We run walk-through exhibitions with talking animatronic figures, and our own workshop repairs them.
We need a three-axis neck mechanism that nods, tilts and turns a head, supplied without head, controller or power supply.

1. Quantity: about 100 a year.
2. Motion from level, one axis at a time: nod at least 20° forward and back, tilt at least 25° to each side, turn at least 50° to each side. Nod and tilt at 20°/s or faster with the head on.
3. Head: 1 kg, with its centre of mass on the turning axis and up to 50 mm above its mounting face. It is held by four M4 screws from above, 48 mm apart sideways and 32 mm fore and aft. The head is hollow to 70 mm above its mounting face, from 65 mm ahead of the turning axis to its open back, and 60 mm wide except at the screws.
4. Turning torque of 1.4 N·m at stall, to work against the rubber neck skin.
5. The head must not drop when power is lost.
6. The neck bolts to our torso plate, which is flat and 12.5 mm thick. Three M6 countersunk screws come up through it: two 128 mm apart, the third midway between them and 55 mm ahead. The plate has no other holes.
7. Height above the torso plate: 300 mm at most with the head level. Mass: under 1 kg.
8. Our controllers supply 6 V DC, 24 W, and three position channels (pulses of 900 to 2,100 µs) on three-pin plugs of 2.54 mm pitch.
9. Use: dry indoor halls with dust and lint; five-minute shows, four an hour.
10. Repair: any drive must be replaceable with hand tools while the neck stays bolted to the torso. Drives should be catalogue items.
11. Price aim: €700 each.

**Design reasoning**

**What the head asks of the neck**

The 1 kg head weighs 9.8 N. Its centre of mass will lie about 100 mm above any tilting joint: 50 mm inside the head, and about as much again for a turning bearing and its plates. Tilted 25°, it needs 9.8 × 0.10 × sin 25° = 0.41 N·m. That is modest, but it must be held for minutes at a time, and also without power. The neck skin adds up to 1.4 N·m about the turning axis.

**Two pushing drives instead of stacked servos**

The obvious layout is three hobby servos, each carrying the next. A strong one gives 1.4 N·m at stall but only about 0.45 N·m continuously, so the head alone uses nearly all of it. Its spur gears can also run backwards when power goes, and then the head drops.

I put the platform on a universal joint on a fixed post, and move it with two small linear servos. Their screw and gearing hold about 31 N unpowered. Together they nod the platform; in opposition they tilt it. One drive in front for nod and one beside the post for tilt would also work. But then the nod, the commonest move, takes about 15 N from one drive where the pair takes 7 N each.

The linear servos have 50 mm of stroke. The next size, 100 mm, is 50 mm longer when closed and would take the neck past 300 mm.

**Force at the ends of travel**

The ball joints lie 60 mm ahead of the pivot, 26.6 mm above it and 51 mm to each side. With the rods' lean, each has a nodding lever of 52 mm when level, 62 mm at full forward nod and 36 mm at full backward nod.

- Forward, 28°: the head's centre is 72 mm ahead of the pivot, so 9.8 × 0.072 = 0.70 N·m. The moving parts of the neck add about 0.2 N·m. Over two levers of 62 mm that is 7 N a rod.
- Sideways, 32°: head and moving parts bring about 0.64 N·m of tilt and 0.40 N·m of nod. Balanced about both axes, the lower rod pushes with about 10 N and the upper one pulls with about 3 N.
- Skin torque while tilted: 1.4 × sin 32° = 0.74 N·m tries to nod the platform, which adds up to 5 N on the lower rod and 10 N on the upper one.

The worst sum is about 15 N, against 24 N continuous and 50 N peak.

**Letting the legs follow the tilt**

At full tilt one ball moves from 51 to 29 mm off the centre line. A leg on a fixed hinge would bind, so each stands in a small folded bracket that also swivels on the base. A plain bush could lock here: the side force acts up to 200 mm above it, with a turning lever of only 31 mm. On a 6.35 mm journal in an 8.5 mm base that jams at a friction of about 0.2, which a dry bush can reach. Two flanged ball bearings carry each bracket instead, loaded to about 110 N at stall against 440 N static. The lower bearing and the shoulder screw's head sit in a counterbore, 0.3 mm above the base's underside, because the torso plate is flat.

**Ball joints that swing far enough**

Stock DIN 71802 joints swing 18°. The rod's lean uses 10° of that when level, so tilt would end near 10°. At full tilt the stud tips 34° toward the socket's shank. The sockets are therefore made for this neck, in nickel-plated brass, with an oblong 120° mouth and a dowel that keeps the 9 mm ball in. The stainless stud's neck is 3.8 mm: 50 N × 6.4 mm / 5.4 mm³ = 59 MPa. A threaded adapter and thin nut let each mouth be turned to face its stud and locked there.

**Turning the head**

The yaw servo cannot hang under the platform. Its 29 mm case, centred 28 mm ahead of the post, would reach to 13.5 mm from the post's axis, inside the 16 mm radius of the sleeve on the universal joint. So it sits output-down on the top plate, inside the hollow head, and turns itself and the head about a fixed output.

The price aim decides the bearing. A stamped 72 mm turntable costs a small fraction of a thin-section bearing and carries 10 N upright, but it centres loosely. A floating coupling takes up the error: it slides one way in the platform and the other way on two screw heads under the servo's horn, with 0.75 mm of room each way. The servo then gives torque alone. At full tilt the head's weight falls 61 × tan 32° = 38 mm off centre, outside the ball circle's 28 mm radius, so the turntable's rolled rim must hold it; its strength has to be worked out.

That torque returns through the platform's set screw on the stem's flat, the universal joint and a tenon under the post. At 2 N·m the set screw presses with about 2 kN, and turning the stem means lifting the screw's point over its edge, about 1.75 mm off centre: 3.5 N·m against 1.4.

**Structure and processes at 100 a year**

Casting tools would be spread over too few pieces, so base, platform and top plate are milled from 6061-T6 plate or bar. The post is 12.7 mm aluminium bar. With both drives stalled forward it sees about 30 N sideways at the pivot, 146 mm above the base: 4.4 N·m / 196 mm³ = 22 MPa. Small pins, studs and the coupling are turned from stainless 303. The brackets are laser-cut and folded steel. PTFE bushes line the drives' eyes.

Bought items are the three drives, universal joint, rubber bellows, turntable, bearings, horn, heat sinks, plugs, heat-shrink and standard fasteners. Three heat sinks go on each linear servo and two on the yaw servo.

**Leads**

The left linear servo's lead runs behind the post to join the right one's, and both pass through one loop. The yaw servo's lead leaves the rear of its case through heat-shrink, hangs free and joins the same loop, whose slack of 160 mm exceeds the 100 mm the head can draw.

**Assembly and repair**

The post, universal joint, stem and sleeve are built as a column and screwed to the base from below. The head unit is built on the platform, lowered onto the stem and held by the set screw. The turntable's upper screws are reached from below with the top plate turned 45°. The legs go on last.

To change a linear servo, the workshop unscrews the ball stud with a thin spanner, takes off the clip and slides the lower pin toward the middle. One built spare leg serves either side once its socket is turned. With the head off, four M4 screws release the yaw servo, which lifts out of the coupling.

**Check against the brief**

- Motion: met. Nod 27° back and 28° forward, tilt 32°, turn 60° each way, against 20°, 25° and 50°. Nod and tilt share one stroke, so they cannot reach their limits together, and the controller must mix two channels; whether the buyer's can is still to be asked.
- Speed: 32 mm/s over 62 mm is 30°/s unloaded, about 25°/s with the head. To be tested.
- Head of 1 kg: not shown until the turntable's rim is worked out; if it is too weak, a thin-section bearing must take its place. The drives carry the head by calculation, 15 N of 24 N, but only when the neck is bolted down; unbolted, the neck falls backward at full backward nod.
- Head interface: met. Servo and heat sinks reach 57 mm above the mounting face, 53 mm ahead of the turning axis and 24 mm to the side, within 70, 65 and 30 mm.
- Turning torque: not shown; the servo's 1.4 N·m at stall leaves nothing for turntable friction. Measure it at the head; a shortfall needs a stronger servo. Continuous torque is only 0.45 N·m.
- Holding without power: 15 N against an estimated 31 N. To be tested.
- Torso plate: met; M6 × 20 screws engage 7.5 mm.
- Height: met, 262 mm of 300 mm. Mass: about 0.8 kg estimated; to be weighed.
- Supply: met. All three drives stalled draw 3.1 A, or 19 W of 24 W. The plugs match.
- Duty: 20 minutes an hour, or 33%; to be compared with the drives' duty ratings and tested for heat.
- Dust: to be tested. The sleeve covers the universal joint, and bracket and torso plate cover the swivel bearings, but the yaw servo is unsealed, and the turntable and ball joints are open. If lint gets in, they need a skirt and boots, which aren't in the model yet.
- Repair: met with the base left bolted, as described above; the head must be held while a leg is off.
- Volume: not shown. It takes no casting tools, but drilling jigs must be drawn and machining hours added up.
- Price: not costed against €700; quotes are needed before release. Hobby-class drives, the stamped turntable and the absence of casting tools serve it.

Two weak spots remain. The coupling adds about 1° of backlash in yaw. At full tilt the stud clears its socket by an estimated 0.17 mm, so the mouth must be set within 5°, with a gauge that is still to be designed.

design.py (build123d, millimetres) builds the pieces and their assembly, and ends with product, the parts list, where each made piece names the folder of its shop programs. Its other words: bodies: what moves as one, the first standing still; joins: how the copies of a body hold; joints: a tree, each at 0 in the pose drawn; loops: pins that close a linkage; cables: drawn only; order: each copy with the way it comes from, and how far; show: about six seconds of the product at work; stands: false if it is held, hung or bolted down; mounted: what a wall, door or bench holds; bends: pressed aside as the other moves; carries: the load of its use; yearly: how many are made in a year; spec: the ratings, loads, sizes and flows of such a product; drives: what moves each axis; tools: tool points with their payload. Part 1 of 2:

FILE: design.py
"""Animatronic three-axis neck: two linear servos nod and tilt a platform on a universal joint, a rotary servo turns the head plate."""
from math import asin, atan2, cos, degrees, hypot, radians, sin, sqrt

from build123d import *


EDGE = 0.3  # broken edges and small lead-ins
LEAD = 0.5  # lead-in of spigots and seats
SEAM_W, SEAM_DEPTH = 0.5, 0.35  # seams in the drives' cases
PITCH = {2.5: 0.45, 3: 0.5, 4: 0.7, 5: 0.8, 6: 1.0, 8: 1.25}  # metric coarse threads
CLEAR = {2.5: 2.7, 3: 3.4, 4: 4.5, 5: 5.5}  # clearance holes
SUNK = 2.24  # ISO 10642 head, in thread diameters
CAP_HEAD, KEY = {2.5: 4.5, 3: 5.5, 4: 7}, {2.5: 2, 3: 2.5, 4: 3}  # ISO 4762 heads and hexagon sockets
SMALL_KEY = {3: 2, 5: 3, 6: 4}  # ISO 7380 and ISO 10642 hexagon sockets
SET_KEY = 2.5  # hexagon socket in an M5 thread's end, as ISO 4026
SOCKET_DEPTH, CHIP_ROOM, PILOT_OVER = 2.5, 0.7, 0.1  # broached hexagon sockets and their pilot holes
RELIEF = {5: 1.3, 6: 1.5, 8: 2}  # lengths of the thread reliefs

# Base: the origin lies on the floor, midway between the side feet
BASE_Z, BASE_T = 12.5, 8.5
BASE_TOP = BASE_Z + BASE_T
BASE_SPAN, SIDE_ARM_W, SIDE_FOOT = 150, 22.5, 64
FRONT_ARM_W, FRONT_FOOT = 28.5, 55
DISC_R, LOBE_R = 39, 12
BASE_BLEND = 3.5  # inside corners, a little over the cutter's radius
POCKET_W, POCKET_SPAN, POCKET_FRONT, POCKET_DEPTH, POCKET_BLEND = 11, 111, 49, 6.5, 7
FEET = [(-SIDE_FOOT, 0), (SIDE_FOOT, 0), (0, -FRONT_FOOT)]
FOOT_M, FOOT_L = 6, 20  # ISO 10642 screws

# Post
POST_Y, POST_D = 12, 12.7
TENON_L, TENON_W, TENON_H, TENON_PLAY = 11, 8, 3, 0.06  # keys the post against the yaw torque
SEAT_DEPTH = TENON_H + 0.3
POST_M, POST_SCREW_L, POST_TAP, POST_DRILL = 5, 16, 13, 16  # screw from below

# Universal joint, DIN 808 type G, inside the sleeve; a spigot is pinned in each hub
PIVOT_Z = 166.6
YOKE_D, YOKE_L, YOKE_ROOT, YOKE_BORE = 16, 20, 8.5, 11
EAR_W, FORK_GAP, BLOCK_H, CROSS_PIN_D, CROSS_PLAY = 7, 8.5, 6.5, 4, 0.04
STEM_D, STEM_L, STEM_PLAY, STEM_PIN_D, STEM_PIN_AT = 8, 10, 0.03, 3, 5
SPRING_PIN_WALL, SPRING_PIN_SLIT = 0.6, 0.4  # ISO 8752 spring pins in through holes
POST_L = PIVOT_Z - YOKE_L - BASE_TOP

# Stem: it stands in the upper hub, and a set screw on its flat clocks and holds the platform
COLLAR_D, COLLAR_H, STEM_UP = 14, 2, 11
FLAT_DEPTH, FLAT_W, SET_M, SET_L, SET_Z = 1, 6.35, 5, 6, 5.5  # ISO 4026 set screw

# Sleeve: a bellows that is 60 long when free; a bend of 33 degrees takes 0.45 of the 1.1 of air in each fold
SLEEVE_Z, SLEEVE_D, RIBS, RIB_PITCH, RIB_EDGE, RIB_GAP = 141.5, 32, 21, 2.1, 0.3, 0.5
SLEEVE_WALL, FOLD_DEPTH = 0.5, 4
CUFF_GROOVE, CUFF_T, CUFF_GRIP = 11.5, 1.6, 0.7  # its cuffs are stretched into the post's groove and onto the collar, between hub and platform

# Platform: its origin lies on the yaw axis, in its underside
YAW_Y, PLATFORM_Z = -16, PIVOT_Z + YOKE_L + COLLAR_H
PLATFORM_W, PLATFORM_T, PLATFORM_R, SKIN = 76.2, 12.7, 4, 3
NOTCH_W, NOTCH_END, NOTCH_APEX, INNER_R = 43, -20, -15, 4.5
LUG_X, RECESS_Y = 30.5, -12
SPINE_W, BAY_FRONT, BAY_REAR = 24, -6, 27
STUD_Y, STUD_Z, STUD_M = -32, 4.6, 6
YOKE_Y = POST_Y - YAW_Y
RACE_TAP = 6

# Yaw coupling, of the Oldham kind: its flats slide along x in the platform and two screw heads on the servo's horn along y in its slot,
# so the servo gives torque alone and the turntable carries and centres the head
NUT_M, NUT_PITCH, NUT_AF, NUT_H, SHANK_END = 8, 1, 13, 4, -4.8  # ISO 4035 thin nut
NUT_RELIEF, NUT_ROOT = 1.3, 6.5
FLOAT, NUT_GAP, SLIDE_PLAY = 0.75, 0.2, 0.06  # room to each side and over the slot; the nut seats on the pilot and leaves the coupling free
HUB_D, HUB_AF, HUB_SEAT, HUB_SEAT_L, HUB_TOP, PILOT_D = 22, 17, 2, 25, 17.6, 10.5
SPLINE_TEETH, SPLINE_D, SPLINE_DEPTH, SPLINE_PLAY, SPLINE_L = 24, 5.76, 0.3, 0.02, 4  # Hitec 24T servo spline
HORN_D, HORN_T, HORN_HUB_D, HORN_WEB, HORN_CIRCLE, HORN_M, HORN_SCREW_L, HORN_TAP = 20, 3, 9, 1.5, 14, 2.5, 6, 6
DOG_M, DOG_L = 3, 4  # ISO 4762 screws in the horn
DOG_SLOT, PILOT_BORE = CAP_HEAD[DOG_M] + SLIDE_PLAY, PILOT_D + 2 * FLOAT
HORN_Z = HUB_TOP + FLOAT

RACE_W, RACE_T, RACE_R, TURNTABLE_H, RACE_SLIT = 72, 0.9, 3, 9, 1.2
RACE_HOLES, RACE_M, RACE_SCREW_L = 66, 3, 4
TOP_SCREW_L = 6  # ISO 7380 screws from below, into the top plate's threads
TRACK_R, TRACK_W, RACE_BORE, RACE_LIP, BALL_D, BALLS = 28, 5, 38, 3.5, 3.8, 24
RACE_Z = PLATFORM_Z + PLATFORM_T
RACE_SCREWS = [(i * RACE_HOLES / 2, j * RACE_HOLES / 2) for j in (-1, 1) for i in (-1, 1)]

# Top plate: the servo lies along a diagonal of the square
YAW, YAW_RANGE = -33, 60
TOP_Z, TOP_W, TOP_T, TOP_R = RACE_Z + TURNTABLE_H, 75, 6.35, 4.5
NOSE_W, NOSE_Y, NOSE_R, NOSE_BLEND = 32, -53, 2.5, 12
WINDOW_W, WINDOW_FRONT, WINDOW_REAR, WINDOW_R = 25, -28, 13, 6  # clears the servo's gear housing
HEAD_M, HEAD_HOLES = 4, (48, 32)  # tapped holes for the head
TOP_SCREWS = [(RACE_HOLES / sqrt(2) * cos(radians(a)), RACE_HOLES / sqrt(2) * sin(radians(a))) for a in range(0, 360, 90)]
HEAD_SCREWS = [(i * HEAD_HOLES[0] / 2, j * HEAD_HOLES[1] / 2) for j in (-1, 1) for i in (-1, 1)]

# Rotary servo: its origin lies on the output axis, level with the top plate's upper face
SERVO_L, SERVO_W, SERVO_H, SERVO_R, SERVO_REAR = 59, 29, 50, 3, 15
SERVO_LIFT, GEAR_HOUSING = 0.5, 2.65
SERVO_TOP = SERVO_LIFT - GEAR_HOUSING + SERVO_H
SERVO_MID = SERVO_REAR - SERVO_L / 2
SERVO_SEAMS, SERVO_CORNER_R, SERVO_CORNER_DEPTH, SERVO_CASE_SCREWS = (14.6, 44.2), 7, 1.4, (23, 53)
SERVO_EAR_L, SERVO_EAR_W, SERVO_EAR_T, SERVO_EAR_R, SERVO_EAR_SLIT = 8.5, 27, 4, 2, 1.6
SERVO_HOLES, SERVO_M, SERVO_SCREW_L = (17, 68), 4, 14
SERVO_SCREWS = [(i * SERVO_HOLES[0] / 2, SERVO_MID + j * SERVO_HOLES[1] / 2) for j in (-1, 1) for i in (-1, 1)]
SERVO_BOSS_D, SERVO_BOSS_Z, SERVO_SHAFT_D, SERVO_SHAFT_IN = 14, -3.6, 7, 8
SERVO_LEAD_Z, SERVO_GROMMET_L = 38, 3
OUTPUT_Z = PLATFORM_Z + HORN_Z + HORN_WEB + SPLINE_L
OUTPUT_L = TOP_Z + TOP_T + SERVO_BOSS_Z + SERVO_SHAFT_IN - OUTPUT_Z
SPACER_D, SPACER_H, SPACER_BORE, SPACER_EDGE = 6.35, 5, 4.2, 0.2

# Heat sinks
SINK_W, SINK_H, SINK_BASE, FINS, FIN_T, ROWS, ROW_W = 14, 9.5, 1.8, 5, 1, 4, 2.5
SINK_SIDE_Z, SINK_TOP_Y, SINK_LEG_Z = 29.4, -3.5, 14.5

# Ball joints: made here, since full opposite strokes tip the stud 34 degrees toward the shank and 38 aside, and DIN 71802 joints swing 18
BALL_X, STUD_HEX_FROM, STUD_HEX_TO, STUD_HEX_EDGE = 51, 8, 11.5, 0.8
STUD_HEX_AF = 9.525  # 3/8 inch hexagon bar
CUP_D, CUP_NECK_D, CUP_SHANK_D, CUP_L = 14.8, 6.4, 10, 18
CUP_NECK_TO, CUP_SHANK_FROM = 8.8, 10.8  # a sloping shoulder lets the hexagon pass
STUD_BALL_D, STUD_NECK_D, NECK_R, BALL_PLAY = 9, 3.8, 1.6, 0.06  # greased
MOUTH_ANGLE, MOUTH_OFF, MOUTH_FLOOR, MOUTH_FLOOR_X = 120, 2.3, (4.3, 1.7), 0.5  # an oblong countersink that lies toward the shank, wider than a stock joint's mouth
CUP_CLOCK = 9  # the mouth is set to the middle of the sideways swing, within 5 degrees
KEEPER_D, KEEPER_L, KEEPER_AT, KEEPER_PRESS = 2, 8, (2.4, 5), 0.02  # an ISO 2338 dowel across the mouth keeps the ball in, in place of a spring ring
CUP_M, CUP_TAP, CUP_DRILL = 5, 8, 9.6
STUD_SPACER_D, STUD_SPACER_BORE = 9, 6.1
STUD_SPACER_L, STUD_L = BALL_X - STUD_HEX_TO - LUG_X, BALL_X - NOTCH_W / 2

# Rod adapters: a key seats each on its rod, and a thin nut locks the socket wherever in its last turn it stands
FLANGE_D, FLANGE_T, LOCK_GAP, LOCK_AF, LOCK_H = 9, 0.8, 0.9, 8, 2.5  # ISO 4035 thin nut
ROD_M, ADAPTER_DOWN, CUP_ENGAGED = 8, 10, 6  # M8 end of the actuator's rod
ADAPTER_UP = LOCK_GAP + LOCK_H + CUP_ENGAGED

# Swivels: each bracket turns on two flanged ball bearings, whose extended inner rings a shoulder screw clamps to it;
# the lower bearing and the screw's head lie in a counterbore, so that the base's underside bolts flat to a plate
SWIVEL_X, SWIVEL_Y = 23.5, -14.5
BEARING_BORE, BEARING_D, BEARING_W, INNER_D, INNER_W, BEARING_FLANGE_D, BEARING_FLANGE_T = 6.35, 12.7, 3.18, 8.3, 3.97, 13.9, 0.58  # FR188EE, greased; bracket and plate cover them
SPOT_D, SPOT_DEPTH, JOURNAL_PLAY = 14.3, 2.65, 0.02  # the inner rings meet before the flanges seat
SWIVEL_M, SWIVEL_THREAD_L, SWIVEL_HEAD_D, SWIVEL_HEAD_H, SWIVEL_KEY = 5, 4, 9, 1.2, 3  # for an ISO 2936 key
CLINCH_HOLE, CLINCH_SHANK, CLINCH_D, CLINCH_H = 6.4, 0.9, 8.7, 2  # self-clinching nut M5
JOURNAL_L, INNER_PROUD = 2 * INNER_W, (INNER_W - BEARING_W) / 2

# Brackets and their pins
SHEET_T, BEND_R = 1.21, 0.8
BRACKET_W, BRACKET_FRONT, CHEEK_FRONT_H, CHEEK_FRONT_R, CHEEK_R = 14, -9.5, 8.8, 2, 3.5
PIN_Y, PIN_Z, PIN_D, PIN_PLAY, PIN_HEAD_D, PIN_HEAD_H = 3, 10.4, 3, 0.04, 4.5, 0.9
SPARE_HOLE, SPARE_HOLE_D = (-5.3, 5.8), 2.8
CLIP_GROOVE, CLIP_SLOT, CLIP_D, CLIP_T, PIN_TIP = 2.3, 0.7, 6, 0.6, 1  # DIN 6799 E-clip 2.3
BUSH_FLANGE_D, BUSH_FLANGE_T, BUSH_L, BUSH_PRESS, BUSH_PLAY = 7.5, 1.6, 3.8, 0.06, 0.1  # flanged bushes, pressed into the eye from both sides
PIN_GRIP = BRACKET_W + 0.4  # room for the scatter of the two folds
PIN_L = PIN_GRIP + CLIP_SLOT + PIN_TIP

# Linear servos, L16-R: the origin lies in the rear eye, z runs along the rod
EYE_W, EYE_R, EYE_BORE = 8, 4.5, 4.2  # rear eye
CASE_W, CASE_FRONT, CASE_SHOULDER, CASE_REAR = 17.5, -8.5, 6.8, 9
CASE_FROM, CASE_STEP, CASE_TO, CASE_R, CASE_SEAM = 5, 46, 54, 1, 5
CASE_SCREW_Y, CASE_SCREW_Z, CASE_SCREW_D, CASE_POCKET_D, CASE_POCKET_DEPTH = -7, (7.5, 45), 2.6, 3.8, 2
TUBE_W, TUBE_R, TUBE_TO, CAP_H, RIVET_Z, RIVET_D = 12, 0.8, 108, 1.7, 102.5, 2.8
ROD_D = 9
TUBE_WALL, CAP_IN, ROD_NUT_H, ROD_TAP, LEAD_Z, GROMMET_L = 0.9, 4, 8, 11, 12, 1.5
STROKE_IN, STROKE_OUT = 29, 21  # how the 50 mm stroke is shared

# The legs, worked out from their two ends
BALL_Y, BALL_Z = YAW_Y + STUD_Y, PLATFORM_Z + STUD_Z
BRACKET_Z = BASE_TOP + BEARING_FLANGE_T + INNER_PROUD
SPLAY = degrees(atan2(BALL_X - SWIVEL_X, SWIVEL_Y - BALL_Y))
LEG_RUN, LEG_RISE = hypot(BALL_X - SWIVEL_X, SWIVEL_Y - BALL_Y) + PIN_Y, BALL_Z - BRACKET_Z - PIN_Z
LEAN, LEG_L = degrees(atan2(LEG_RUN, LEG_RISE)), hypot(LEG_RUN, LEG_RISE)
ROD_END = LEG_L - CUP_L - LOCK_H - LOCK_GAP - FLANGE_T
ROD_NUT_Z = TUBE_TO - CAP_IN - STROKE_OUT - ROD_NUT_H

# Braided leads, their heat-shrink ends and their plugs, which rest on the bench
LEAD_D, SERVO_LEAD_D, BOOT_D, BOOT_L = 4, 5, 5.6, 36
SHRINK_WALL, SHRINK_R, SHRINK_BEND, SHRINK_TAIL, SHRINK_ROLL = 0.5, 18, 50, 13, 30  # heat-shrink that takes the bending off the servo's grommet
PLUG_L, PLUG_W, PLUG_T, PLUG_KEY, PLUG_PITCH = 14, 8, 2.6, 0.6, 2.54  # three-pin servo plug
PLUG_X, PLUG_Y, PLUG_STEP, PLUG_SLOPE = 139, 75, 8.5, 18
# Places and headings along the leads: the actuators' two run behind the post, side by side, and through one spare loop
LEFT_RUN = [((-12, 16, 43), (0, 1, -0.2)), ((4, 30, 37), (1, 0, -0.15))]
RIGHT_RUN = [((8, 14, 46), (0.25, 1, -0.15)), ((26, 29, 41), (1, 0.2, -0.15))]
HARNESS = [((56, 36, 35), (1, 0.3, -0.2)), ((99, 52, 24), (1, 0, -0.15)), ((115, 36, 24), (0, -1, 0.1)), ((100, 21, 28), (-1, 0, 0.3)),
           ((82, 42, 37), (0, 1, 0)), ((102, 66, 29), (1, 0.3, -0.3))]
# The servo's lead hangs clear of both plates and runs round the same loop, which gives 160 of slack where the head's whole range draws under 100
SERVO_DROP = ((14, 50, 8), (0.2, 0.4, -1))
SERVO_RUN = [((65, 50, 123), (0.15, 0.05, -1)), ((80, 58, 64), (0.4, 0.1, -1)), ((104, 59, 36), (1, -0.15, -0.5)), ((121, 36, 26), (0, -1, -0.05)),
             ((100, 15, 28), (-1, 0, 0.3)), ((76, 42, 39), (0, 1, 0)), ((102, 78, 29), (1, 0.65, -0.35))]

UP = (Align.CENTER, Align.CENTER, Align.MIN)
DOWN = (Align.CENTER, Align.CENTER, Align.MAX)


def near(shape, *points):
    """The corners of a sketch that lie nearest to the given points."""
    return [shape.vertices().sort_by_distance((x, y, 0))[0] for x, y in points]


def both(x, y):
    return [(-x, y), (x, y)]


def turned(*outline):
    """A solid of revolution about z from (radius, z) corners."""
    with BuildPart() as part:
        with BuildSketch(Plane.XZ):
            Polygon(*outline, align=None)
        revolve(axis=Axis.Z)
    return part.part


def ring(d, bore, height, edge=0.0):
    with BuildPart() as part:
        Cylinder(d / 2, height, align=UP)
        if edge:
            chamfer(part.edges().filter_by(GeomType.CIRCLE), edge)
        Hole(bore / 2)
    return part.part


def thread_root(m):
    """Radius of a thread's relief."""
    return m / 2 - 0.75 * PITCH[m]


def thread_end(m, length, start=0.0):
    """(radius, z) corners from a shoulder at start along a threaded end with its relief."""
    root = thread_root(m)
    return [(r, start + z) for r, z in ((root, 0), (root, RELIEF[m]), (m / 2, RELIEF[m]), (m / 2, length - m / 2 + root), (root, length), (0, length))]


def spigot(length, start=0.0):
    """(radius, z) corners from a shoulder at start along a spigot for a hub of the universal joint."""
    r = (STEM_D - STEM_PLAY) / 2
    return [(r, start), (r, start + length - LEAD), (r - LEAD, start + length), (0, start + length)]


def downward(corners):
    return [(r, -z) for r, z in corners[::-1]]


def key_socket(af):
    """The room of a broached hexagon socket whose mouth lies at z = 0."""
    with BuildPart() as room:
        with BuildSketch():
            RegularPolygon(af / 2, 6, major_radius=False)
        extrude(amount=-SOCKET_DEPTH)
        Cylinder((af + PILOT_OVER) / 2, SOCKET_DEPTH + CHIP_ROOM, align=DOWN)
    return room.part


def spline_outline(d):
    return [((d / 2 - SPLINE_DEPTH * (k % 2)) * cos(radians(180 * k / SPLINE_TEETH)), (d / 2 - SPLINE_DEPTH * (k % 2)) * sin(radians(180 * k / SPLINE_TEETH))) for k in range(2 * SPLINE_TEETH)]


# ---------------------------------------------------------------- made pieces

def base_outline():
    with BuildSketch() as sketch:
        Circle(DISC_R)
        split(bisect_by=Plane.XZ, keep=Keep.TOP)
        SlotOverall(BASE_SPAN, SIDE_ARM_W)
        with Locations((0, -FRONT_FOOT)):
            Circle(FRONT_ARM_W / 2)
        Rectangle(FRONT_ARM_W, FRONT_FOOT, align=(Align.CENTER, Align.MAX))
        with Locations((0, POST_Y)):
            Circle(LOBE_R)
        fillet(near(sketch, *both(DISC_R, -SIDE_ARM_W / 2), *both(FRONT_ARM_W / 2, -DISC_R), *both(LOBE_R, SIDE_ARM_W / 2)), BASE_BLEND)
    return sketch.sketch


def base_pocket():
    with BuildSketch() as sketch:
        SlotOverall(POCKET_SPAN, POCKET_W)
        with Locations((0, (POCKET_W / 2 - POCKET_FRONT) / 2)):
            SlotOverall(POCKET_FRONT + POCKET_W / 2, POCKET_W, rotation=90)
        fillet(near(sketch, *both(POCKET_W / 2, -POCKET_W / 2)), POCKET_BLEND)
    return sketch.sketch


def post_seat():
    with BuildSketch() as sketch:
        with Locations((0, POST_Y)):
            SlotOverall(TENON_L, TENON_W)
    return sketch.sketch


def make_base():
    top = Plane.XY.offset(BASE_T)
    with BuildPart() as base:
        extrude(base_outline(), BASE_T, dir=(0, 0, 1))
        chamfer(base.edges().group_by(Axis.Z)[0] + base.edges().group_by(Axis.Z)[-1], EDGE)
        extrude(top * base_pocket(), POCKET_DEPTH, dir=(0, 0, -1), mode=Mode.SUBTRACT)
        extrude(top * post_seat(), SEAT_DEPTH, dir=(0, 0, -1), mode=Mode.SUBTRACT)
        with Locations(top):
            with Locations(*FEET):
                Hole(FOOT_M / 2)
        with Locations(*both(SWIVEL_X, SWIVEL_Y)):
            Cylinder(SPOT_D / 2, SPOT_DEPTH, align=UP, mode=Mode.SUBTRACT)
            with Locations(Pos(0, 0, BASE_T), Pos(0, 0, SPOT_DEPTH) * Rot(180, 0, 0)):
                CounterSinkHole(BEARING_D / 2, BEARING_D / 2 + EDGE, counter_sink_angle=90)
        with Locations(Pos(0, POST_Y) * Rot(180, 0, 0)):
            CounterSinkHole(CLEAR[POST_M] / 2, SUNK * POST_M / 2, counter_sink_angle=90)
    return base.part


def tenon_outline():
    with BuildSketch() as sketch:
        SlotOverall(TENON_L - TENON_PLAY, TENON_W - TENON_PLAY)
    return sketch.sketch


def make_post():
    with BuildPart() as post:
        Cylinder(POST_D / 2, POST_L, align=UP)
        extrude(tenon_outline(), -TENON_H)
        chamfer(post.faces().sort_by(Axis.Z)[0].edges() + post.faces().sort_by(Axis.Z)[-1].edges(), EDGE)
        add(turned((0, POST_L), *spigot(STEM_L, POST_L)))
        with Locations((0, 0, SLEEVE_Z - BASE_TOP)):
            add(ring(2 * POST_D, CUFF_GROOVE, COLLAR_H), mode=Mode.SUBTRACT)
        with Locations(Pos(0, 0, -TENON_H) * Rot(180, 0, 0)):
            CounterBoreHole((POST_M - PITCH[POST_M]) / 2, POST_M / 2, POST_TAP, POST_DRILL)
        with Locations(Pos(0, 0, POST_L + STEM_PIN_AT) * Rot(0, 90, 0)):
            Cylinder(STEM_PIN_D / 2, 2 * POST_D, mode=Mode.SUBTRACT)
    return post.part


def make_stem():
    """z = 0 bears on the upper hub; the flat faces +y."""
    with BuildPart() as stem:
        with BuildSketch(Plane.XZ):
            Polygon(*downward(spigot(STEM_L)), (COLLAR_D / 2, 0), (COLLAR_D / 2, COLLAR_H), *spigot(STEM_UP, COLLAR_H), align=None)
        revolve(axis=Axis.Z)
        with Locations((0, STEM_D - FLAT_DEPTH, COLLAR_H + SET_Z)):
            Box(2 * STEM_D, STEM_D, FLAT_W, mode=Mode.SUBTRACT)
        with Locations(Pos(0, 0, -STEM_PIN_AT) * Rot(90, 0, 0)):
            Cylinder(STEM_PIN_D / 2, 2 * STEM_D, mode=Mode.SUBTRACT)
    return stem.part


def platform_outline():
    half = NOTCH_W / 2
    with BuildSketch() as sketch:
        RectangleRounded(PLATFORM_W, PLATFORM_W, PLATFORM_R)
        with BuildLine():
            ThreePointArc((-half, NOTCH_END), (0, NOTCH_APEX), (half, NOTCH_END))
            Polyline((half, NOTCH_END), (half, -PLATFORM_W), (-half, -PLATFORM_W), (-half, NOTCH_END))
        make_face(mode=Mode.SUBTRACT)
        fillet(near(sketch, *both(half, NOTCH_END)), INNER_R)
        fillet(near(sketch, *both(half, -PLATFORM_W / 2)), 2 * EDGE)
    return sketch.sketch


def platform_pockets():
    """Open pockets in the underside: room for the stud spacers, and two bays beside the spine."""
    with BuildSketch() as sketch:
        for x, front, rear in ((LUG_X, -PLATFORM_W, RECESS_Y), (SPINE_W / 2, BAY_FRONT, BAY_REAR)):
            with Locations(*both(x + PLATFORM_W / 2, (front + rear) / 2)):
                RectangleRounded(PLATFORM_W, rear - front, INNER_R)
    return sketch.sketch


def hub_seat():
    with BuildSketch() as sketch:
        RectangleRounded(HUB_SEAT_L, HUB_AF, INNER_R)
    return sketch.sketch


def make_platform():
    top = Plane.XY.offset(PLATFORM_T)
    with BuildPart() as platform:
        extrude(platform_outline(), PLATFORM_T, dir=(0, 0, 1))
        extrude(platform_pockets(), PLATFORM_T - SKIN, dir=(0, 0, 1), mode=Mode.SUBTRACT)
        extrude(top * hub_seat(), -HUB_SEAT, mode=Mode.SUBTRACT)
        with Locations((0, 0, PLATFORM_T - HUB_SEAT)):
            CounterSinkHole(PILOT_BORE / 2, PILOT_BORE / 2 + EDGE, counter_sink_angle=90)
        with Locations(Pos(0, YOKE_Y) * Rot(180, 0, 0)):
            CounterSinkHole(STEM_D / 2, STEM_D / 2 + LEAD, counter_sink_angle=90)
        with Locations(top):
            with Locations(*RACE_SCREWS):
                CounterBoreHole((RACE_M - PITCH[RACE_M]) / 2, RACE_M / 2, RACE_TAP)
        with Locations(Pos(0, STUD_Y, STUD_Z) * Rot(0, 90, 0)):
            Cylinder(STUD_M / 2, PLATFORM_W, mode=Mode.SUBTRACT)
        with Locations(Pos(0, YOKE_Y, SET_Z) * Rot(-90, 0, 0)):
            Cylinder(SET_M / 2, PLATFORM_W, align=UP, mode=Mode.SUBTRACT)
    return platform.part


def make_yaw_coupling():
    """z = 0 is the platform's underside."""
    shoulder, pilot = PLATFORM_T - HUB_SEAT, PILOT_D / 2
    with BuildPart() as coupling:
        with BuildSketch(Plane.XZ):
            Polygon((0, SHANK_END), (NUT_M / 2 - LEAD, SHANK_END), (NUT_M / 2, SHANK_END + LEAD), (NUT_M / 2, -NUT_GAP - NUT_RELIEF), (NUT_ROOT / 2, -NUT_GAP - NUT_RELIEF),
                    (NUT_ROOT / 2, -NUT_GAP), (pilot - EDGE, -NUT_GAP), (pilot, EDGE - NUT_GAP), (pilot, shoulder),
                    (HUB_D / 2 - EDGE, shoulder), (HUB_D / 2, shoulder + EDGE), (HUB_D / 2, HUB_TOP), (0, HUB_TOP), align=None)
        revolve(axis=Axis.Z)
        with Locations(*[(0, side * (HUB_AF - SLIDE_PLAY + HUB_D) / 2, shoulder) for side in (-1, 1)]):
            Box(HUB_D, HUB_D, HUB_TOP, align=UP, mode=Mode.SUBTRACT)
        with BuildSketch(Plane.XZ.shift_origin((0, 0, HUB_TOP))):  # the slot and its lead-in
            Rectangle(DOG_SLOT, DOG_M, align=(Align.CENTER, Align.MAX))
            Polygon(*both(DOG_SLOT / 2, -EDGE), *both(DOG_SLOT / 2 + EDGE, 0)[::-1], align=None)
        extrude(amount=HUB_D, both=True, mode=Mode.SUBTRACT)
    return coupling.part


def top_outline():
    with BuildSketch() as sketch:
        Rectangle(TOP_W, TOP_W, rotation=45)
        with Locations((0, NOSE_Y)):
            Rectangle(NOSE_W, -NOSE_Y, align=(Align.CENTER, Align.MIN))
            Rectangle(NOSE_W, NOSE_W, align=(Align.CENTER, Align.MAX), mode=Mode.SUBTRACT)
        tip = TOP_W / sqrt(2)
        fillet(near(sketch, *both(tip, 0), (0, tip)), TOP_R)
        fillet(near(sketch, *both(NOSE_W / 2, NOSE_Y)), NOSE_R)
        fillet(near(sketch, *both(NOSE_W / 2, NOSE_W / 2 - tip)), NOSE_BLEND)
    return sketch.sketch


def top_window():
    with BuildSketch() as sketch:
        with Locations((0, (WINDOW_FRONT + WINDOW_REAR) / 2)):
            RectangleRounded(WINDOW_W, WINDOW_REAR - WINDOW_FRONT, WINDOW_R)
    return sketch.sketch


def make_top_plate():
    with BuildPart() as plate:
        extrude(top_outline(), TOP_T, dir=(0, 0, 1))
        chamfer(plate.edges().group_by(Axis.Z)[0] + plate.edges().group_by(Axis.Z)[-1], EDGE)
        extrude(top_window(), TOP_T, mode=Mode.SUBTRACT)
        with Locations((0, 0, TOP_T)):
            with Locations(*TOP_SCREWS):
                Hole(RACE_M / 2)
            with Locations(*SERVO_SCREWS):
                Hole(SERVO_M / 2)
            with Locations(*HEAD_SCREWS):
                Hole(HEAD_M / 2)
    return plate.part


def make_servo_spacer():
    return ring(SPACER_D, SPACER_BORE, SPACER_H, SPACER_EDGE)


def make_stud_spacer():
    return ring(STUD_SPACER_D, STUD_SPACER_BORE, STUD_SPACER_L, EDGE)


def make_eye_bush():
    """z = 0 bears on the eye's side."""
    with BuildPart() as bush:
        Cylinder((EYE_BORE + BUSH_PRESS) / 2, BUSH_L, align=DOWN)
        chamfer(bush.edges().sort_by(Axis.Z)[0], EDGE)
        Cylinder(BUSH_FLANGE_D / 2, BUSH_FLANGE_T, align=UP)
        Hole((PIN_D + BUSH_PLAY) / 2)
    return bush.part


def make_rod_adapter():
    """z = 0 bears on the rod's end."""
    with BuildPart() as adapter:
        with BuildSketch(Plane.XZ):
            Polygon(*downward(thread_end(ROD_M, ADAPTER_DOWN)), (FLANGE_D / 2, 0), (FLANGE_D / 2, FLANGE_T), *thread_end(CUP_M, ADAPTER_UP, FLANGE_T), align=None)
        revolve(axis=Axis.Z)
        with Locations((0, 0, FLANGE_T + ADAPTER_UP)):
            add(key_socket(SET_KEY), mode=Mode.SUBTRACT)
    return adapter.part


def ball_outline(d, neck_d, *beyond):
    """(radius, z) edges from the pole of a ball at the origin, down its neck and on through corners; the neck blends at both ends."""
    r, neck = d / 2, neck_d / 2
    with BuildSketch() as sketch:
        Circle(r)
        split(bisect_by=Plane.YZ)
        Polygon((0, 0), (0, beyond[-1][1]), *beyond[::-1], (neck, 0), align=None)
        fillet(near(sketch, (neck, -sqrt(r * r - neck * neck)), beyond[0]), NECK_R)
    return sketch.sketch


def socket_outline():
    shank = CUP_SHANK_D / 2
    return ball_outline(CUP_D, CUP_NECK_D, (CUP_NECK_D / 2, -CUP_NECK_TO), (shank, -CUP_SHANK_FROM), (shank, EDGE - CUP_L), (shank - EDGE, -CUP_L))


def mouth_floor():
    with BuildSketch(Plane.YZ.offset(MOUTH_FLOOR_X)) as sketch:
        with Locations((0, -MOUTH_OFF)):
            SlotOverall(*MOUTH_FLOOR)
    return sketch.sketch


def make_ball_socket():
    """Origin in the ball, shank downward, mouth toward +x."""
    with BuildPart() as socket:
        revolve(Rot(0, 0, 180) * (Plane.XZ * socket_outline()), Axis.Z)
        with BuildSketch(Plane.XY):  # the ball's seat
            SlotCenterPoint((CUP_D / 2, 0), (0, 0), STUD_BALL_D + BALL_PLAY)
            split(bisect_by=Plane.XZ)
        revolve(axis=Axis.X, mode=Mode.SUBTRACT)
        extrude(mouth_floor(), CUP_D / 2, dir=(1, 0, 0), taper=-MOUTH_ANGLE / 2, mode=Mode.SUBTRACT)
        with Locations(Pos(KEEPER_AT[0], 0, KEEPER_AT[1]) * Rot(90, 0, 0)):
            Cylinder((KEEPER_D - KEEPER_PRESS) / 2, CUP_D, mode=Mode.SUBTRACT)
        with Locations((0, 0, -CUP_L)):
            Cylinder(CUP_M / 2, CUP_TAP, align=UP, mode=Mode.SUBTRACT)
            Cylinder((CUP_M - PITCH[CUP_M]) / 2, CUP_DRILL, align=UP, mode=Mode.SUBTRACT)
    return socket.part


def stud_outline():
    corner = STUD_HEX_AF / sqrt(3)
    return ball_outline(STUD_BALL_D, STUD_NECK_D, (STUD_NECK_D / 2, -STUD_HEX_FROM), (corner - STUD_HEX_EDGE, -STUD_HEX_FROM), (corner + EDGE, -STUD_HEX_FROM - STUD_HEX_EDGE - EDGE),
                        (corner + EDGE, -STUD_HEX_TO))


def make_ball_stud():
    """Origin in the ball, thread downward."""
    with BuildPart() as stud:
        revolve(Plane.XZ * stud_outline(), Axis.Z)
        with BuildSketch():
            RegularPolygon(STUD_HEX_AF / 2, 6, major_radius=False)
        extrude(amount=STUD_L, both=True, mode=Mode.INTERSECT)
        add(turned(*downward(thread_end(STUD_M, STUD_L - STUD_HEX_TO, STUD_HEX_TO)), (0, -STUD_HEX_TO)))
    return stud.part


def make_swivel_screw():
    """A shoulder screw; z = 0 is the bracket's underside, and the thread's relief lies below it."""
    end, journal, head, relief = -JOURNAL_L - SWIVEL_HEAD_H, (BEARING_BORE - JOURNAL_PLAY) / 2, SWIVEL_HEAD_D / 2, RELIEF[SWIVEL_M]
    with BuildPart() as part:
        with BuildSketch(Plane.XZ):
            Polygon((0, end), (head - EDGE, end), (head, end + EDGE), (head, -JOURNAL_L), (journal, -JOURNAL_L), (journal, -relief - EDGE), (journal - EDGE, -relief),
                    *thread_end(SWIVEL_M, SWIVEL_THREAD_L + relief, -relief), align=None)
        revolve(axis=Axis.Z)
        with Locations(Pos(0, 0, end) * Rot(180, 0, 0)):
            add(key_socket(SWIVEL_KEY), mode=Mode.SUBTRACT)
    return part.part


def cheek_outline():
    """Seen along the pin: high at the rear, sloping down to the front."""
    rear, front = Vector(PIN_Y, PIN_Z), Vector(BRACKET_FRONT + CHEEK_FRONT_R, CHEEK_FRONT_H - CHEEK_FRONT_R)
    slope = degrees(atan2((rear - front).Y, (rear - front).X) + asin((CHEEK_R - CHEEK_FRONT_R) / (rear - front).length))
    with BuildSketch() as sketch:
        with BuildLine():
            crown = CenterArc(rear, CHEEK_R, 0, 90 + slope)
            corner = CenterArc(front, CHEEK_FRONT_R, 90 + slope, 90 - slope)
            Line(crown @ 1, corner @ 0)
            Polyline(corner @ 1, (BRACKET_FRONT, 0), (PIN_Y + CHEEK_R, 0), crown @ 0)
        make_face()
    return sketch.sketch


def make_bracket():
    """Origin on the swivel axis, in the underside."""
    with BuildPart() as bracket:
        with BuildSketch(Plane.XZ):
            RectangleRounded(BRACKET_W, 4 * PIN_Z, BEND_R + SHEET_T, align=(Align.CENTER, Align.MIN))
            offset(amount=-SHEET_T, mode=Mode.SUBTRACT)
        extrude(amount=BRACKET_W, both=True)
        extrude(Plane.YZ * cheek_outline(), BRACKET_W, both=True, mode=Mode.INTERSECT)
        with BuildSketch(Plane.YZ):
            with Locations((PIN_Y, PIN_Z)):
                Circle(PIN_D / 2)
            with Locations(SPARE_HOLE):
                Circle(SPARE_HOLE_D / 2)
        extrude(amount=BRACKET_W, both=True, mode=Mode.SUBTRACT)
        Hole(CLINCH_HOLE / 2)
    return bracket.part


def make_bracket_pin():
    """z = 0 is the underside of the head, the shank points up."""
    with BuildPart() as pin:
        Cylinder((PIN_D - PIN_PLAY) / 2, PIN_L, align=UP)
        Cylinder(PIN_HEAD_D / 2, PIN_HEAD_H, align=DOWN)
        chamfer(pin.edges().sort_by(Axis.Z)[-1], EDGE)
        chamfer(pin.edges().sort_by(Axis.Z)[0], LEAD)
        with Locations((0, 0, PIN_GRIP)):
            add(ring(PIN_HEAD_D, CLIP_GROOVE, CLIP_SLOT), mode=Mode.SUBTRACT)
    return pin.part


# ---------------------------------------------------------------- bought units

def make_yoke():
    """Origin in the pivot, fork upward, pins along x."""
    with BuildPart() as yoke:
        with Locations((0, 0, -YOKE_L)):
            Cylinder(YOKE_D / 2, YOKE_L + EAR_W / 2, align=UP)
        chamfer(yoke.edges().sort_by(Axis.Z)[0], EDGE)
        with BuildSketch(Plane.YZ):
            with Locations((0, -YOKE_ROOT)):
                Rectangle(2 * YOKE_D, YOKE_L, align=(Align.CENTER, Align.MIN))
            SlotCenterPoint((0, -YOKE_ROOT), (0, 0), EAR_W, mode=Mode.SUBTRACT)
        extrude(amount=YOKE_D, both=True, mode=Mode.SUBTRACT)
        with Locations((0, 0, -YOKE_ROOT)):
            Box(FORK_GAP, 2 * YOKE_D, YOKE_L, align=UP, mode=Mode.SUBTRACT)
        with Locations(Pos(0, 0, -YOKE_L) * Rot(180, 0, 0)):
            CounterSinkHole(STEM_D / 2, STEM_D / 2 + LEAD, YOKE_BORE, 90)
        with BuildSketch(Plane.YZ):
            Circle((CROSS_PIN_D + CROSS_PLAY) / 2)
            with Locations((0, STEM_PIN_AT - YOKE_L)):
                Circle(STEM_PIN_D / 2)
        extrude(amount=YOKE_D, both=True, mode=Mode.SUBTRACT)
    return yoke.part


def make_cross_block():
    with BuildPart() as block:
        Box(FORK_GAP - CROSS_PLAY, FORK_GAP - CROSS_PLAY, BLOCK_H)
        with Locations(Plane.YZ, Plane.XZ):
            Cylinder(CROSS_PIN_D / 2, YOKE_D - 2 * LEAD)
    return block.part


def make_sleeve():
    crest, root, wall = SLEEVE_D / 2, SLEEVE_D / 2 - FOLD_DEPTH, SLEEVE_WALL
    folds = [(k * RIB_PITCH, (k + 1) * RIB_PITCH - RIB_GAP) for k in range(RIBS)]
    outside = [p for a, b in folds for p in ((root, a), (crest - RIB_EDGE, a), (crest, a + RIB_EDGE), (crest, b - RIB_EDGE), (crest - RIB_EDGE, b), (root, b))]
    inside = [p for a, b in folds for p in ((root - wall, a + wall), (crest - wall, a + wall), (crest - wall, b - wall), (root - wall, b - wall))]
    low, high, neck, last, top = (CUFF_GROOVE - CUFF_GRIP) / 2, (COLLAR_D - CUFF_GRIP) / 2, YOKE_D / 2 + EDGE, folds[-1][1], PLATFORM_Z - SLEEVE_Z - (COLLAR_H - CUFF_T) / 2
    with BuildPart() as sleeve:
        with BuildSketch(Plane.XZ):
            Polygon((low + CUFF_T, wall), (low + CUFF_T, COLLAR_H), (low, COLLAR_H), (low, 0), *outside[1:-1], (neck + CUFF_T, last), (neck + CUFF_T, top), (high, top),
                    (high, top - CUFF_T), (neck, top - CUFF_T), (neck, last - wall), *inside[-2:0:-1], align=None)
        revolve(axis=Axis.Z)
    return sleeve.part


def make_outer_ring():
    """With its cage; z = 0 is the outer face of the inner ring, and the bearing reaches down."""
    face, flange, back, bore, middle = -INNER_PROUD, -INNER_PROUD - BEARING_FLANGE_T, -INNER_PROUD - BEARING_W, INNER_D / 2 + 0.02, -INNER_W / 2
    return turned((bore, face), (bore, middle + 1), (bore + 1, middle), (bore, middle - 1), (bore, back), (BEARING_D / 2 - EDGE, back), (BEARING_D / 2, back + EDGE),
                  (BEARING_D / 2, flange), (BEARING_FLANGE_D / 2, flange), (BEARING_FLANGE_D / 2, face))


def make_inner_ring():
    r, middle = INNER_D / 2, -INNER_W / 2
    return turned((BEARING_BORE / 2, 0), (BEARING_BORE / 2, -INNER_W), (r, -INNER_W), (r, middle - 1), (r + 1, middle), (r, middle + 1), (r, 0))


def make_actuator_case():
    inside = TUBE_W - 2 * TUBE_WALL
    with BuildPart() as case:
        with BuildSketch(Plane.XY.offset(CASE_FROM)):
            with Locations((0, CASE_FRONT)):
                RectangleRounded(CASE_W, CASE_SHOULDER - CASE_FRONT, CASE_R, align=(Align.CENTER, Align.MIN))
        extrude(amount=CASE_TO - CASE_FROM)
        fillet(case.edges().group_by(Axis.Z)[-1], LEAD)
        with BuildSketch(Plane.XY.offset(CASE_FROM)):
            with Locations((0, CASE_FRONT)):
                RectangleRounded(CASE_W, CASE_REAR - CASE_FRONT, CASE_R, align=(Align.CENTER, Align.MIN))
        extrude(amount=CASE_STEP - CASE_FROM)
        with BuildSketch(Plane.YZ.offset(CASE_SEAM)):  # seam between the case's halves
            with Locations((CASE_FRONT, CASE_TO / 2), (CASE_REAR, CASE_TO / 2)):
                Rectangle(2 * SEAM_DEPTH, CASE_TO)
        extrude(amount=SEAM_W, mode=Mode.SUBTRACT)
        with BuildSketch(Plane.XY.offset(CASE_TO)):
            RectangleRounded(TUBE_W, TUBE_W, TUBE_R)
        extrude(amount=TUBE_TO - CASE_TO)
        fillet(case.edges().group_by(Axis.Z)[-1], EDGE)
        with BuildSketch(Plane.XY.offset(TUBE_TO - CAP_H)):  # seam under the end cap
            Rectangle(2 * TUBE_W, 2 * TUBE_W)
            RectangleRounded(TUBE_W - 2 * SEAM_DEPTH, TUBE_W - 2 * SEAM_DEPTH, TUBE_R - SEAM_DEPTH, mode=Mode.SUBTRACT)
        extrude(amount=-SEAM_W, mode=Mode.SUBTRACT)
        with BuildSketch(Plane.YZ):
            Circle(EYE_R)
            Rectangle(2 * EYE_R, CASE_FROM, align=(Align.CENTER, Align.MIN))
            Circle(EYE_BORE / 2, mode=Mode.SUBTRACT)
        extrude(amount=EYE_W / 2, both=True)
        with Locations(*[Pos(side * TUBE_W / 2, 0, RIVET_Z) * Rot(0, side * 90, 0) for side in (-1, 1)]):  # the cap's rivets
            Cylinder(RIVET_D / 2, LEAD, align=DOWN, mode=Mode.SUBTRACT)
            with Locations((0, 0, -LEAD)):
                Cone(RIVET_D / 3, RIVET_D / 6, LEAD, align=UP)
        with Locations(*[Pos(CASE_W / 2, CASE_SCREW_Y, z) * Rot(0, 90, 0) for z in CASE_SCREW_Z]):  # the case screws in their pockets
            Cylinder(CASE_POCKET_D / 2, CASE_POCKET_DEPTH, align=DOWN, mode=Mode.SUBTRACT)
            with Locations((0, 0, -CASE_POCKET_DEPTH)):
                Cylinder(CASE_SCREW_D / 2, CASE_POCKET_DEPTH / 2, align=UP)
        with Locations(Pos(0, CASE_REAR, LEAD_Z) * Rot(-90, 0, 0)):  # grommet
            Cylinder(BOOT_D / 2, GROMMET_L, align=UP)
        with Locations((0, 0, TUBE_TO - CAP_IN)):
            Box(inside, inside, STROKE_IN + STROKE_OUT + ROD_NUT_H, align=DOWN, mode=Mode.SUBTRACT)
            Cylinder(ROD_D / 2 + 0.04, CAP_IN, align=UP, mode=Mode.SUBTRACT)
    return case.part


def make_actuator_rod():
    nut = TUBE_W - 2 * TUBE_WALL - 0.1
    with BuildPart() as rod:
        with Locations((0, 0, ROD_NUT_Z)):
            Box(nut, nut, ROD_NUT_H, align=UP)
            Cylinder(ROD_D / 2, ROD_END - ROD_NUT_Z, align=UP)
        with Locations((0, 0, ROD_END)):
            Hole(ROD_M / 2, ROD_TAP)
    return rod.part


def hexagon(af, height, bore=0):
    """A hexagon with chamfered corners, standing on z = 0."""
    corner, cut = af / sqrt(3), af / 20
    with BuildPart() as part:
        with BuildSketch():
            RegularPolygon(af / 2, 6, major_radius=False)
        extrude(amount=height)
        add(turned((0, 0), (af / 2 - 0.05, 0), (corner + 0.05, cut), (corner + 0.05, height - cut), (af / 2 - 0.05, height), (0, height)), mode=Mode.INTERSECT)
        if bore:
            Hole(bore / 2)
    return part.part


def race(bore):
    """A square plate with a raised, grooved ball track."""
    outer, floor, rim, groove = TRACK_R + TRACK_W, (TURNTABLE_H - BALL_D) / 2, (TURNTABLE_H - RACE_SLIT) / 2, BALL_D / 2 + 0.1
    with BuildPart() as part:
        with BuildSketch():
            RectangleRounded(RACE_W, RACE_W, RACE_R)
            Circle(outer, mode=Mode.SUBTRACT)
            with Locations(*RACE_SCREWS):
                Circle(CLEAR[RACE_M] / 2, mode=Mode.SUBTRACT)
        extrude(amount=RACE_T)
        add(turned((outer + 0.2, 0), (outer + 0.2, RACE_T), (outer - 2, rim), (TRACK_R + groove, rim), (TRACK_R + groove / 2, floor), (bore / 2, floor), (bore / 2, floor - RACE_T),
                   (TRACK_R + groove, floor - RACE_T), (outer - 2.4, rim - 1.3), (outer - 0.7, 0)))
    return part.part


def make_lower_race():
    crest, r = (TURNTABLE_H - BALL_D) / 2, RACE_BORE / 2
    lip = TURNTABLE_H - crest + RACE_T + 0.05
    with BuildPart() as part:
        add(race(RACE_BORE))
        add(turned((r, crest), (r + RACE_T, crest), (r + RACE_T, lip), (r + RACE_LIP, lip), (r + RACE_LIP, lip + RACE_T), (r, lip + RACE_T)))  # rim, rolled over the upper race
    return part.part


def make_upper_race():
    return race(RACE_BORE + 2 * RACE_T + 0.1)


def make_ball_ring():
    with BuildPart() as part:
        Cylinder(TRACK_R + 1, 0.6)
        Hole(TRACK_R - 2.5)
        with PolarLocations(TRACK_R, BALLS):
            Sphere(BALL_D / 2)
    return part.part


def make_servo_case():
    rear = Pos(0, SERVO_REAR, SERVO_LEAD_Z) * Rot(-90, 0, 0)
    with BuildPart() as case:
        with BuildSketch(Plane.XY.offset(SERVO_LIFT)):
            with Locations((0, SERVO_MID)):
                RectangleRounded(SERVO_W, SERVO_L, SERVO_R)
        extrude(amount=SERVO_TOP - SERVO_LIFT)
        fillet(case.edges().group_by(Axis.Z)[-1], LEAD)
        with BuildSketch(*[Plane.XY.offset(z) for z in SERVO_SEAMS]):  # seams of the three-part case
            with Locations((0, SERVO_MID)):
                Rectangle(2 * SERVO_W, 2 * SERVO_L)
                RectangleRounded(SERVO_W - 2 * SEAM_DEPTH, SERVO_L - 2 * SEAM_DEPTH, SERVO_R - SEAM_DEPTH, mode=Mode.SUBTRACT)
        extrude(amount=SEAM_W, mode=Mode.SUBTRACT)
        with Locations((0, SERVO_MID, SERVO_TOP - SERVO_CORNER_DEPTH)):  # the four case screws in their corner recesses
            with GridLocations(SERVO_W, SERVO_L, 2, 2):
                Cylinder(SERVO_CORNER_R, SERVO_CORNER_DEPTH, align=UP, mode=Mode.SUBTRACT)
            with GridLocations(*SERVO_CASE_SCREWS, 2, 2):
                Cylinder(CASE_POCKET_D / 2, SERVO_CORNER_DEPTH, align=DOWN, mode=Mode.SUBTRACT)
                with Locations((0, 0, -SERVO_CORNER_DEPTH)):
                    Cylinder(CASE_SCREW_D / 2, SERVO_CORNER_DEPTH - EDGE, align=UP)
        with BuildSketch(Plane.XY.offset(SPACER_H)):  # mounting ears
            with Locations((0, SERVO_MID)):
                RectangleRounded(SERVO_EAR_W, SERVO_L + 2 * SERVO_EAR_L, SERVO_EAR_R)
                with GridLocations(SERVO_HOLES[0], SERVO_L + 2 * SERVO_EAR_L, 2, 2):
                    Rectangle(SERVO_EAR_SLIT, SERVO_EAR_L, mode=Mode.SUBTRACT)
            with Locations(*SERVO_SCREWS):
                Circle(CLEAR[SERVO_M] / 2, mode=Mode.SUBTRACT)
        extrude(amount=SERVO_EAR_T)
        with BuildSketch(Plane.XY.offset(SERVO_LIFT)):  # gear housing
            add(offset(top_window(), -1, mode=Mode.PRIVATE))
        extrude(amount=-GEAR_HOUSING)
        with Locations((0, 0, SERVO_BOSS_Z)):
            Cylinder(SERVO_BOSS_D / 2, SERVO_LIFT - SERVO_BOSS_Z, align=UP)
            Cylinder(SERVO_SHAFT_D / 2 + 0.02, SERVO_SHAFT_IN, align=UP, mode=Mode.SUBTRACT)
        with Locations(rear):  # grommet
            Cone(BOOT_D / 2 + 1, SERVO_LEAD_D / 2 + SHRINK_WALL, SERVO_GROMMET_L, align=UP)
    return case.part


def make_servo_output():
    """z = 0 is the shoulder above the spline."""
    with BuildPart() as shaft:
        Cylinder(SERVO_SHAFT_D / 2, OUTPUT_L, align=UP)
        with BuildSketch():
            Polygon(*spline_outline(SPLINE_D), align=None)
        extrude(amount=-SPLINE_L)
        with Locations((0, 0, -SPLINE_L)):
            Cylinder(HORN_M / 2, HORN_TAP, align=UP, mode=Mode.SUBTRACT)
    return shaft.part


def make_horn():
    """z = 0 is the disc's underside."""
    with BuildPart() as horn:
        Cylinder(HORN_D / 2, HORN_T, align=UP)
        Cylinder(HORN_HUB_D / 2, HORN_WEB + SPLINE_L - EDGE, align=UP)
        Hole(CLEAR[HORN_M] / 2)
        with PolarLocations(HORN_CIRCLE / 2, 4):
            Hole(DOG_M / 2)
        with BuildSketch(Plane.XY.offset(HORN_WEB)):
            Polygon(*spline_outline(SPLINE_D + SPLINE_PLAY), align=None)
        extrude(amount=SPLINE_L, mode=Mode.SUBTRACT)
    return horn.part

def shrink_path():
    """From the grommet along +y, then bent downward."""
    with BuildLine(Plane.YZ) as path:
        JernArc((0, 0), (1, 0), SHRINK_R, -SHRINK_BEND)
        PolarLine((SHRINK_R * sin(radians(SHRINK_BEND)), SHRINK_R * (cos(radians(SHRINK_BEND)) - 1)), SHRINK_TAIL, -SHRINK_BEND)
    return path.wire()


def make_lead_sleeve():
    with BuildPart() as sleeve:
        with BuildSketch(Plane.XZ):
            Circle(SERVO_LEAD_D / 2 + SHRINK_WALL)
            Circle(SERVO_LEAD_D / 2, mode=Mode.SUBTRACT)
        sweep(path=shrink_path())
    return sleeve.part


def make_heat_sink():
    with BuildPart() as sink:
        Box(SINK_W, SINK_W, SINK_BASE, align=UP)
        with GridLocations((SINK_W - FIN_T) / (FINS - 1), (SINK_W - ROW_W) / (ROWS - 1), FINS, ROWS):
            Box(FIN_T, ROW_W, SINK_H, align=UP)
    return sink.part


def make_plug():
    """The lead enters its heat-shrink boot at x = 0; two bevelled edges key the plug."""
    with BuildPart() as plug:
        with Locations((BOOT_L, 0, 0)):
            Box(PLUG_L, PLUG_W, PLUG_T, align=(Align.MIN, Align.CENTER, Align.CENTER))
        chamfer(plug.edges().filter_by(Axis.X).group_by(Axis.Z)[-1], PLUG_KEY)
        with Locations(*[(BOOT_L + PLUG_L, k * PLUG_PITCH, 0) for k in (-1, 0, 1)]):
            Box(PLUG_L, 1, 1, mode=Mode.SUBTRACT)
        with Locations(Rot(0, 90, 0)):
            add(turned((0, 0), (BOOT_D / 2, 0), (BOOT_D / 2, BOOT_L - BOOT_D / 2), (PLUG_T / 2 - EDGE, BOOT_L), (0, BOOT_L)))
    return plug.part


# ---------------------------------------------------------------- standard parts

def screw(head, m, length, top, key, depth):
    tip = 0.6 * PITCH[m]
    with BuildPart() as part:
        add(turned((0, -length), (m / 2 - tip, -length), (m / 2, tip - length), *head, (0, top)))
        with BuildSketch(Plane.XY.offset(top)):
            RegularPolygon(key / 2, 6, major_radius=False)
        extrude(amount=-depth, mode=Mode.SUBTRACT)
    return part.part


def make_cap_screw(m, length):
    r = CAP_HEAD[m] / 2
    return screw([(m / 2, 0), (r, 0), (r, 0.9 * m), (r - 0.1 * m, m)], m, length, m, KEY[m], 0.55 * m)


def make_button_screw(m, length):
    r, h = 0.95 * m, 0.55 * m
    return screw([(m / 2, 0), (r, 0), (r, 0.15 * h), (0.9 * r, 0.4 * h), (0.68 * r, 0.75 * h), (0.42 * r, h)], m, length, h, SMALL_KEY[m], 0.6 * h)


def make_sunk_screw(m, length):
    r = SUNK * m / 2
    return screw([(m / 2, m / 2 - r), (r, 0)], m, length, 0, SMALL_KEY[m], 0.37 * m)


def make_dowel(d, length):
    with BuildPart() as pin:
        Cylinder(d / 2, length, align=UP)
        chamfer(pin.edges().filter_by(GeomType.CIRCLE), d / 10)
    return pin.part


def make_spring_pin(length):
    """As fitted; it is 0.3 to 0.5 larger when free."""
    with BuildPart() as pin:
        add(ring(STEM_PIN_D, STEM_PIN_D - 2 * SPRING_PIN_WALL, length, EDGE))
        Box(STEM_PIN_D, SPRING_PIN_SLIT, length, align=(Align.MIN, Align.CENTER, Align.MIN), mode=Mode.SUBTRACT)
    return pin.part


def make_set_screw():
    return screw([(SET_M / 2, 0)], SET_M, SET_L, 0, SET_KEY, SOCKET_DEPTH)


def make_clinch_nut():
    with BuildPart() as nut:
        Cylinder(CLINCH_D / 2, CLINCH_H, align=UP)
        Cylinder(CLINCH_HOLE / 2, CLINCH_SHANK, align=DOWN)
        Hole(SWIVEL_M / 2)
    return nut.part


def make_clip():
    with BuildPart() as clip:
        add(ring(CLIP_D, CLIP_GROOVE, CLIP_T))
        Box(CLIP_D, 0.85 * CLIP_GROOVE, 2 * CLIP_T, align=(Align.MIN, Align.CENTER, Align.CENTER), mode=Mode.SUBTRACT)
    return clip.part


# ---------------------------------------------------------------- places

SIDES = {"left": -1, "right": 1}
PLATFORM = Pos(0, YAW_Y, PLATFORM_Z)
HEAD = Pos(0, YAW_Y, TOP_Z) * Rot(0, 0, YAW)
SERVO = HEAD * Pos(0, 0, TOP_T)
PIVOT = Pos(0, POST_Y, PIVOT_Z)
HORN = PLATFORM * Pos(0, 0, HORN_Z)
SHRINK = SERVO * Pos(0, SERVO_REAR + SERVO_GROMMET_L, SERVO_LEAD_Z) * Rot(0, -SHRINK_ROLL, 0)
FLIP = Rot(180, 0, 0)
BEARINGS = [Pos(0, 0, 0), Pos(0, 0, -JOURNAL_L) * FLIP]


def swivel(side):
    return Pos(side * SWIVEL_X, SWIVEL_Y, BRACKET_Z) * Rot(0, 0, side * SPLAY)


def pin_place(side, along):
    """On the bracket's pin, z pointing away from the neck's middle."""
    return swivel(side) * Pos(side * along, PIN_Y, PIN_Z) * Rot(0, side * 90, 0)


def leg(side):
    return swivel(side) * Pos(0, PIN_Y, PIN_Z) * Rot(LEAN, 0, 0)


def stud_place(side):
    return Pos(side * BALL_X, BALL_Y, BALL_Z) * Rot(0, side * 90, 0)


def point(place, *at):
    return [round(v, 4) for v in (place * Pos(*at or (0, 0, 0))).position]


def way(place, *along):
    return [round(v, 6) for v in (place * Pos(*along)).position - place.position]


def socket_place(side):
    """Locked with its mouth toward the middle of the stud's swing."""
    inward = Vector(-side, 0, 0)
    facing = degrees(atan2(inward.dot(Vector(way(leg(side), 0, 1, 0))), inward.dot(Vector(way(leg(side), 1, 0, 0)))))
    return leg(side) * Pos(0, 0, LEG_L) * Rot(0, 0, facing + side * CUP_CLOCK)


def leg_sinks(side):
    middle = (CASE_FRONT + CASE_REAR) / 2
    faces = ((0, CASE_FRONT, 0), (CASE_W / 2, middle, 90), (-CASE_W / 2, middle, -90))
    return [leg(side) * Pos(x, y, SINK_LEG_Z) * Rot(0, 0, turn) * Rot(90, 0, 0) for x, y, turn in faces]


SERVO_SINKS = [SERVO * Pos(SERVO_W / 2, 0, SINK_SIDE_Z) * Rot(0, 0, 90) * Rot(90, 0, 0), SERVO * Pos(0, SINK_TOP_Y, SERVO_TOP)]
PLUG_Z = (BOOT_L + PLUG_L) * sin(radians(PLUG_SLOPE)) + PLUG_T / 2 * cos(radians(PLUG_SLOPE))
PLUGS = [Pos(PLUG_X, PLUG_Y + k * PLUG_STEP, PLUG_Z) * Rot(0, PLUG_SLOPE, 0) for k in range(3)]

if __name__ == "__main__":
    yoke, yoke_pin, bracket, pin, bush = make_yoke(), make_spring_pin(YOKE_D), make_bracket(), make_bracket_pin(), make_eye_bush()
    case, rod, socket, stud, adapter = make_actuator_case(), make_actuator_rod(), make_ball_socket(), make_ball_stud(), make_rod_adapter()
    outer_ring, inner_ring, stud_spacer, servo_spacer = make_outer_ring(), make_inner_ring(), make_stud_spacer(), make_servo_spacer()
    foot, swivel_screw, race_screw = make_sunk_screw(FOOT_M, FOOT_L), make_swivel_screw(), make_button_screw(RACE_M, RACE_SCREW_L)
    top_screw, servo_screw, dog = make_button_screw(RACE_M, TOP_SCREW_L), make_cap_screw(SERVO_M, SERVO_SCREW_L), make_cap_screw(DOG_M, DOG_L)
    sink, clip, plug, keeper = make_heat_sink(), make_clip(), make_plug(), make_dowel(KEEPER_D, KEEPER_L)
    clinch_nut, lock_nut, sides = make_clinch_nut(), hexagon(LOCK_AF, LOCK_H, CUP_M), SIDES.values()
    assembly = Compound(children=[
        Pos(0, 0, BASE_Z) * make_base(),  # Base-1
        *[Pos(x, y, 0) * FLIP * foot for x, y in FEET],  # Foot
        Pos(0, POST_Y, BASE_TOP) * make_post(),  # Post-1
        Pos(0, POST_Y, BASE_Z) * FLIP * make_sunk_screw(POST_M, POST_SCREW_L),  # Post screw-1
        PIVOT * yoke,  # Yoke-1
        PIVOT * Rot(0, 0, 90) * FLIP * yoke,  # Yoke-2
        PIVOT * make_cross_block(),  # Cross block-1
        PIVOT * Pos(-YOKE_D / 2, 0, STEM_PIN_AT - YOKE_L) * Rot(0, 90, 0) * yoke_pin,  # Yoke pin-1
        PIVOT * Pos(0, YOKE_D / 2, YOKE_L - STEM_PIN_AT) * Rot(90, 0, 0) * yoke_pin,  # Yoke pin-2
        PIVOT * Pos(0, 0, YOKE_L) * make_stem(),  # Stem-1
        PLATFORM * Pos(0, YOKE_Y + STEM_D / 2 - FLAT_DEPTH + SET_L, SET_Z) * Rot(-90, 0, 0) * make_set_screw(),  # Set screw-1
        Pos(0, POST_Y, SLEEVE_Z) * make_sleeve(),  # Sleeve-1
        PLATFORM * make_platform(),  # Platform-1
        PLATFORM * make_yaw_coupling(),  # Yaw coupling-1
        PLATFORM * Pos(0, 0, -NUT_GAP - NUT_H) * hexagon(NUT_AF, NUT_H, NUT_M),  # Coupling nut-1
        HORN * make_horn(),  # Horn-1
        HORN * FLIP * make_cap_screw(HORN_M, HORN_SCREW_L),  # Horn screw-1
        *[HORN * Pos(0, s * HORN_CIRCLE / 2, 0) * FLIP * dog for s in sides],  # Dog screw
        Pos(0, YAW_Y, RACE_Z) * make_lower_race(),  # Lower race-1
        Pos(0, YAW_Y, RACE_Z + TURNTABLE_H / 2) * make_ball_ring(),  # Ball ring-1
        HEAD * Rot(0, 0, 45) * FLIP * make_upper_race(),  # Upper race-1
        *[Pos(x, YAW_Y + y, RACE_Z + RACE_T) * race_screw for x, y in RACE_SCREWS],  # Race screw
        HEAD * make_top_plate(),  # Top plate-1
        *[HEAD * Pos(x, y, -RACE_T) * FLIP * top_screw for x, y in TOP_SCREWS],  # Top screw
        SERVO * make_servo_case(),  # Servo case-1
        Pos(0, YAW_Y, OUTPUT_Z) * make_servo_output(),  # Servo output-1
        SHRINK * make_lead_sleeve(),  # Lead sleeve-1
        *[SERVO * Pos(x, y, 0) * servo_spacer for x, y in SERVO_SCREWS],  # Servo spacer
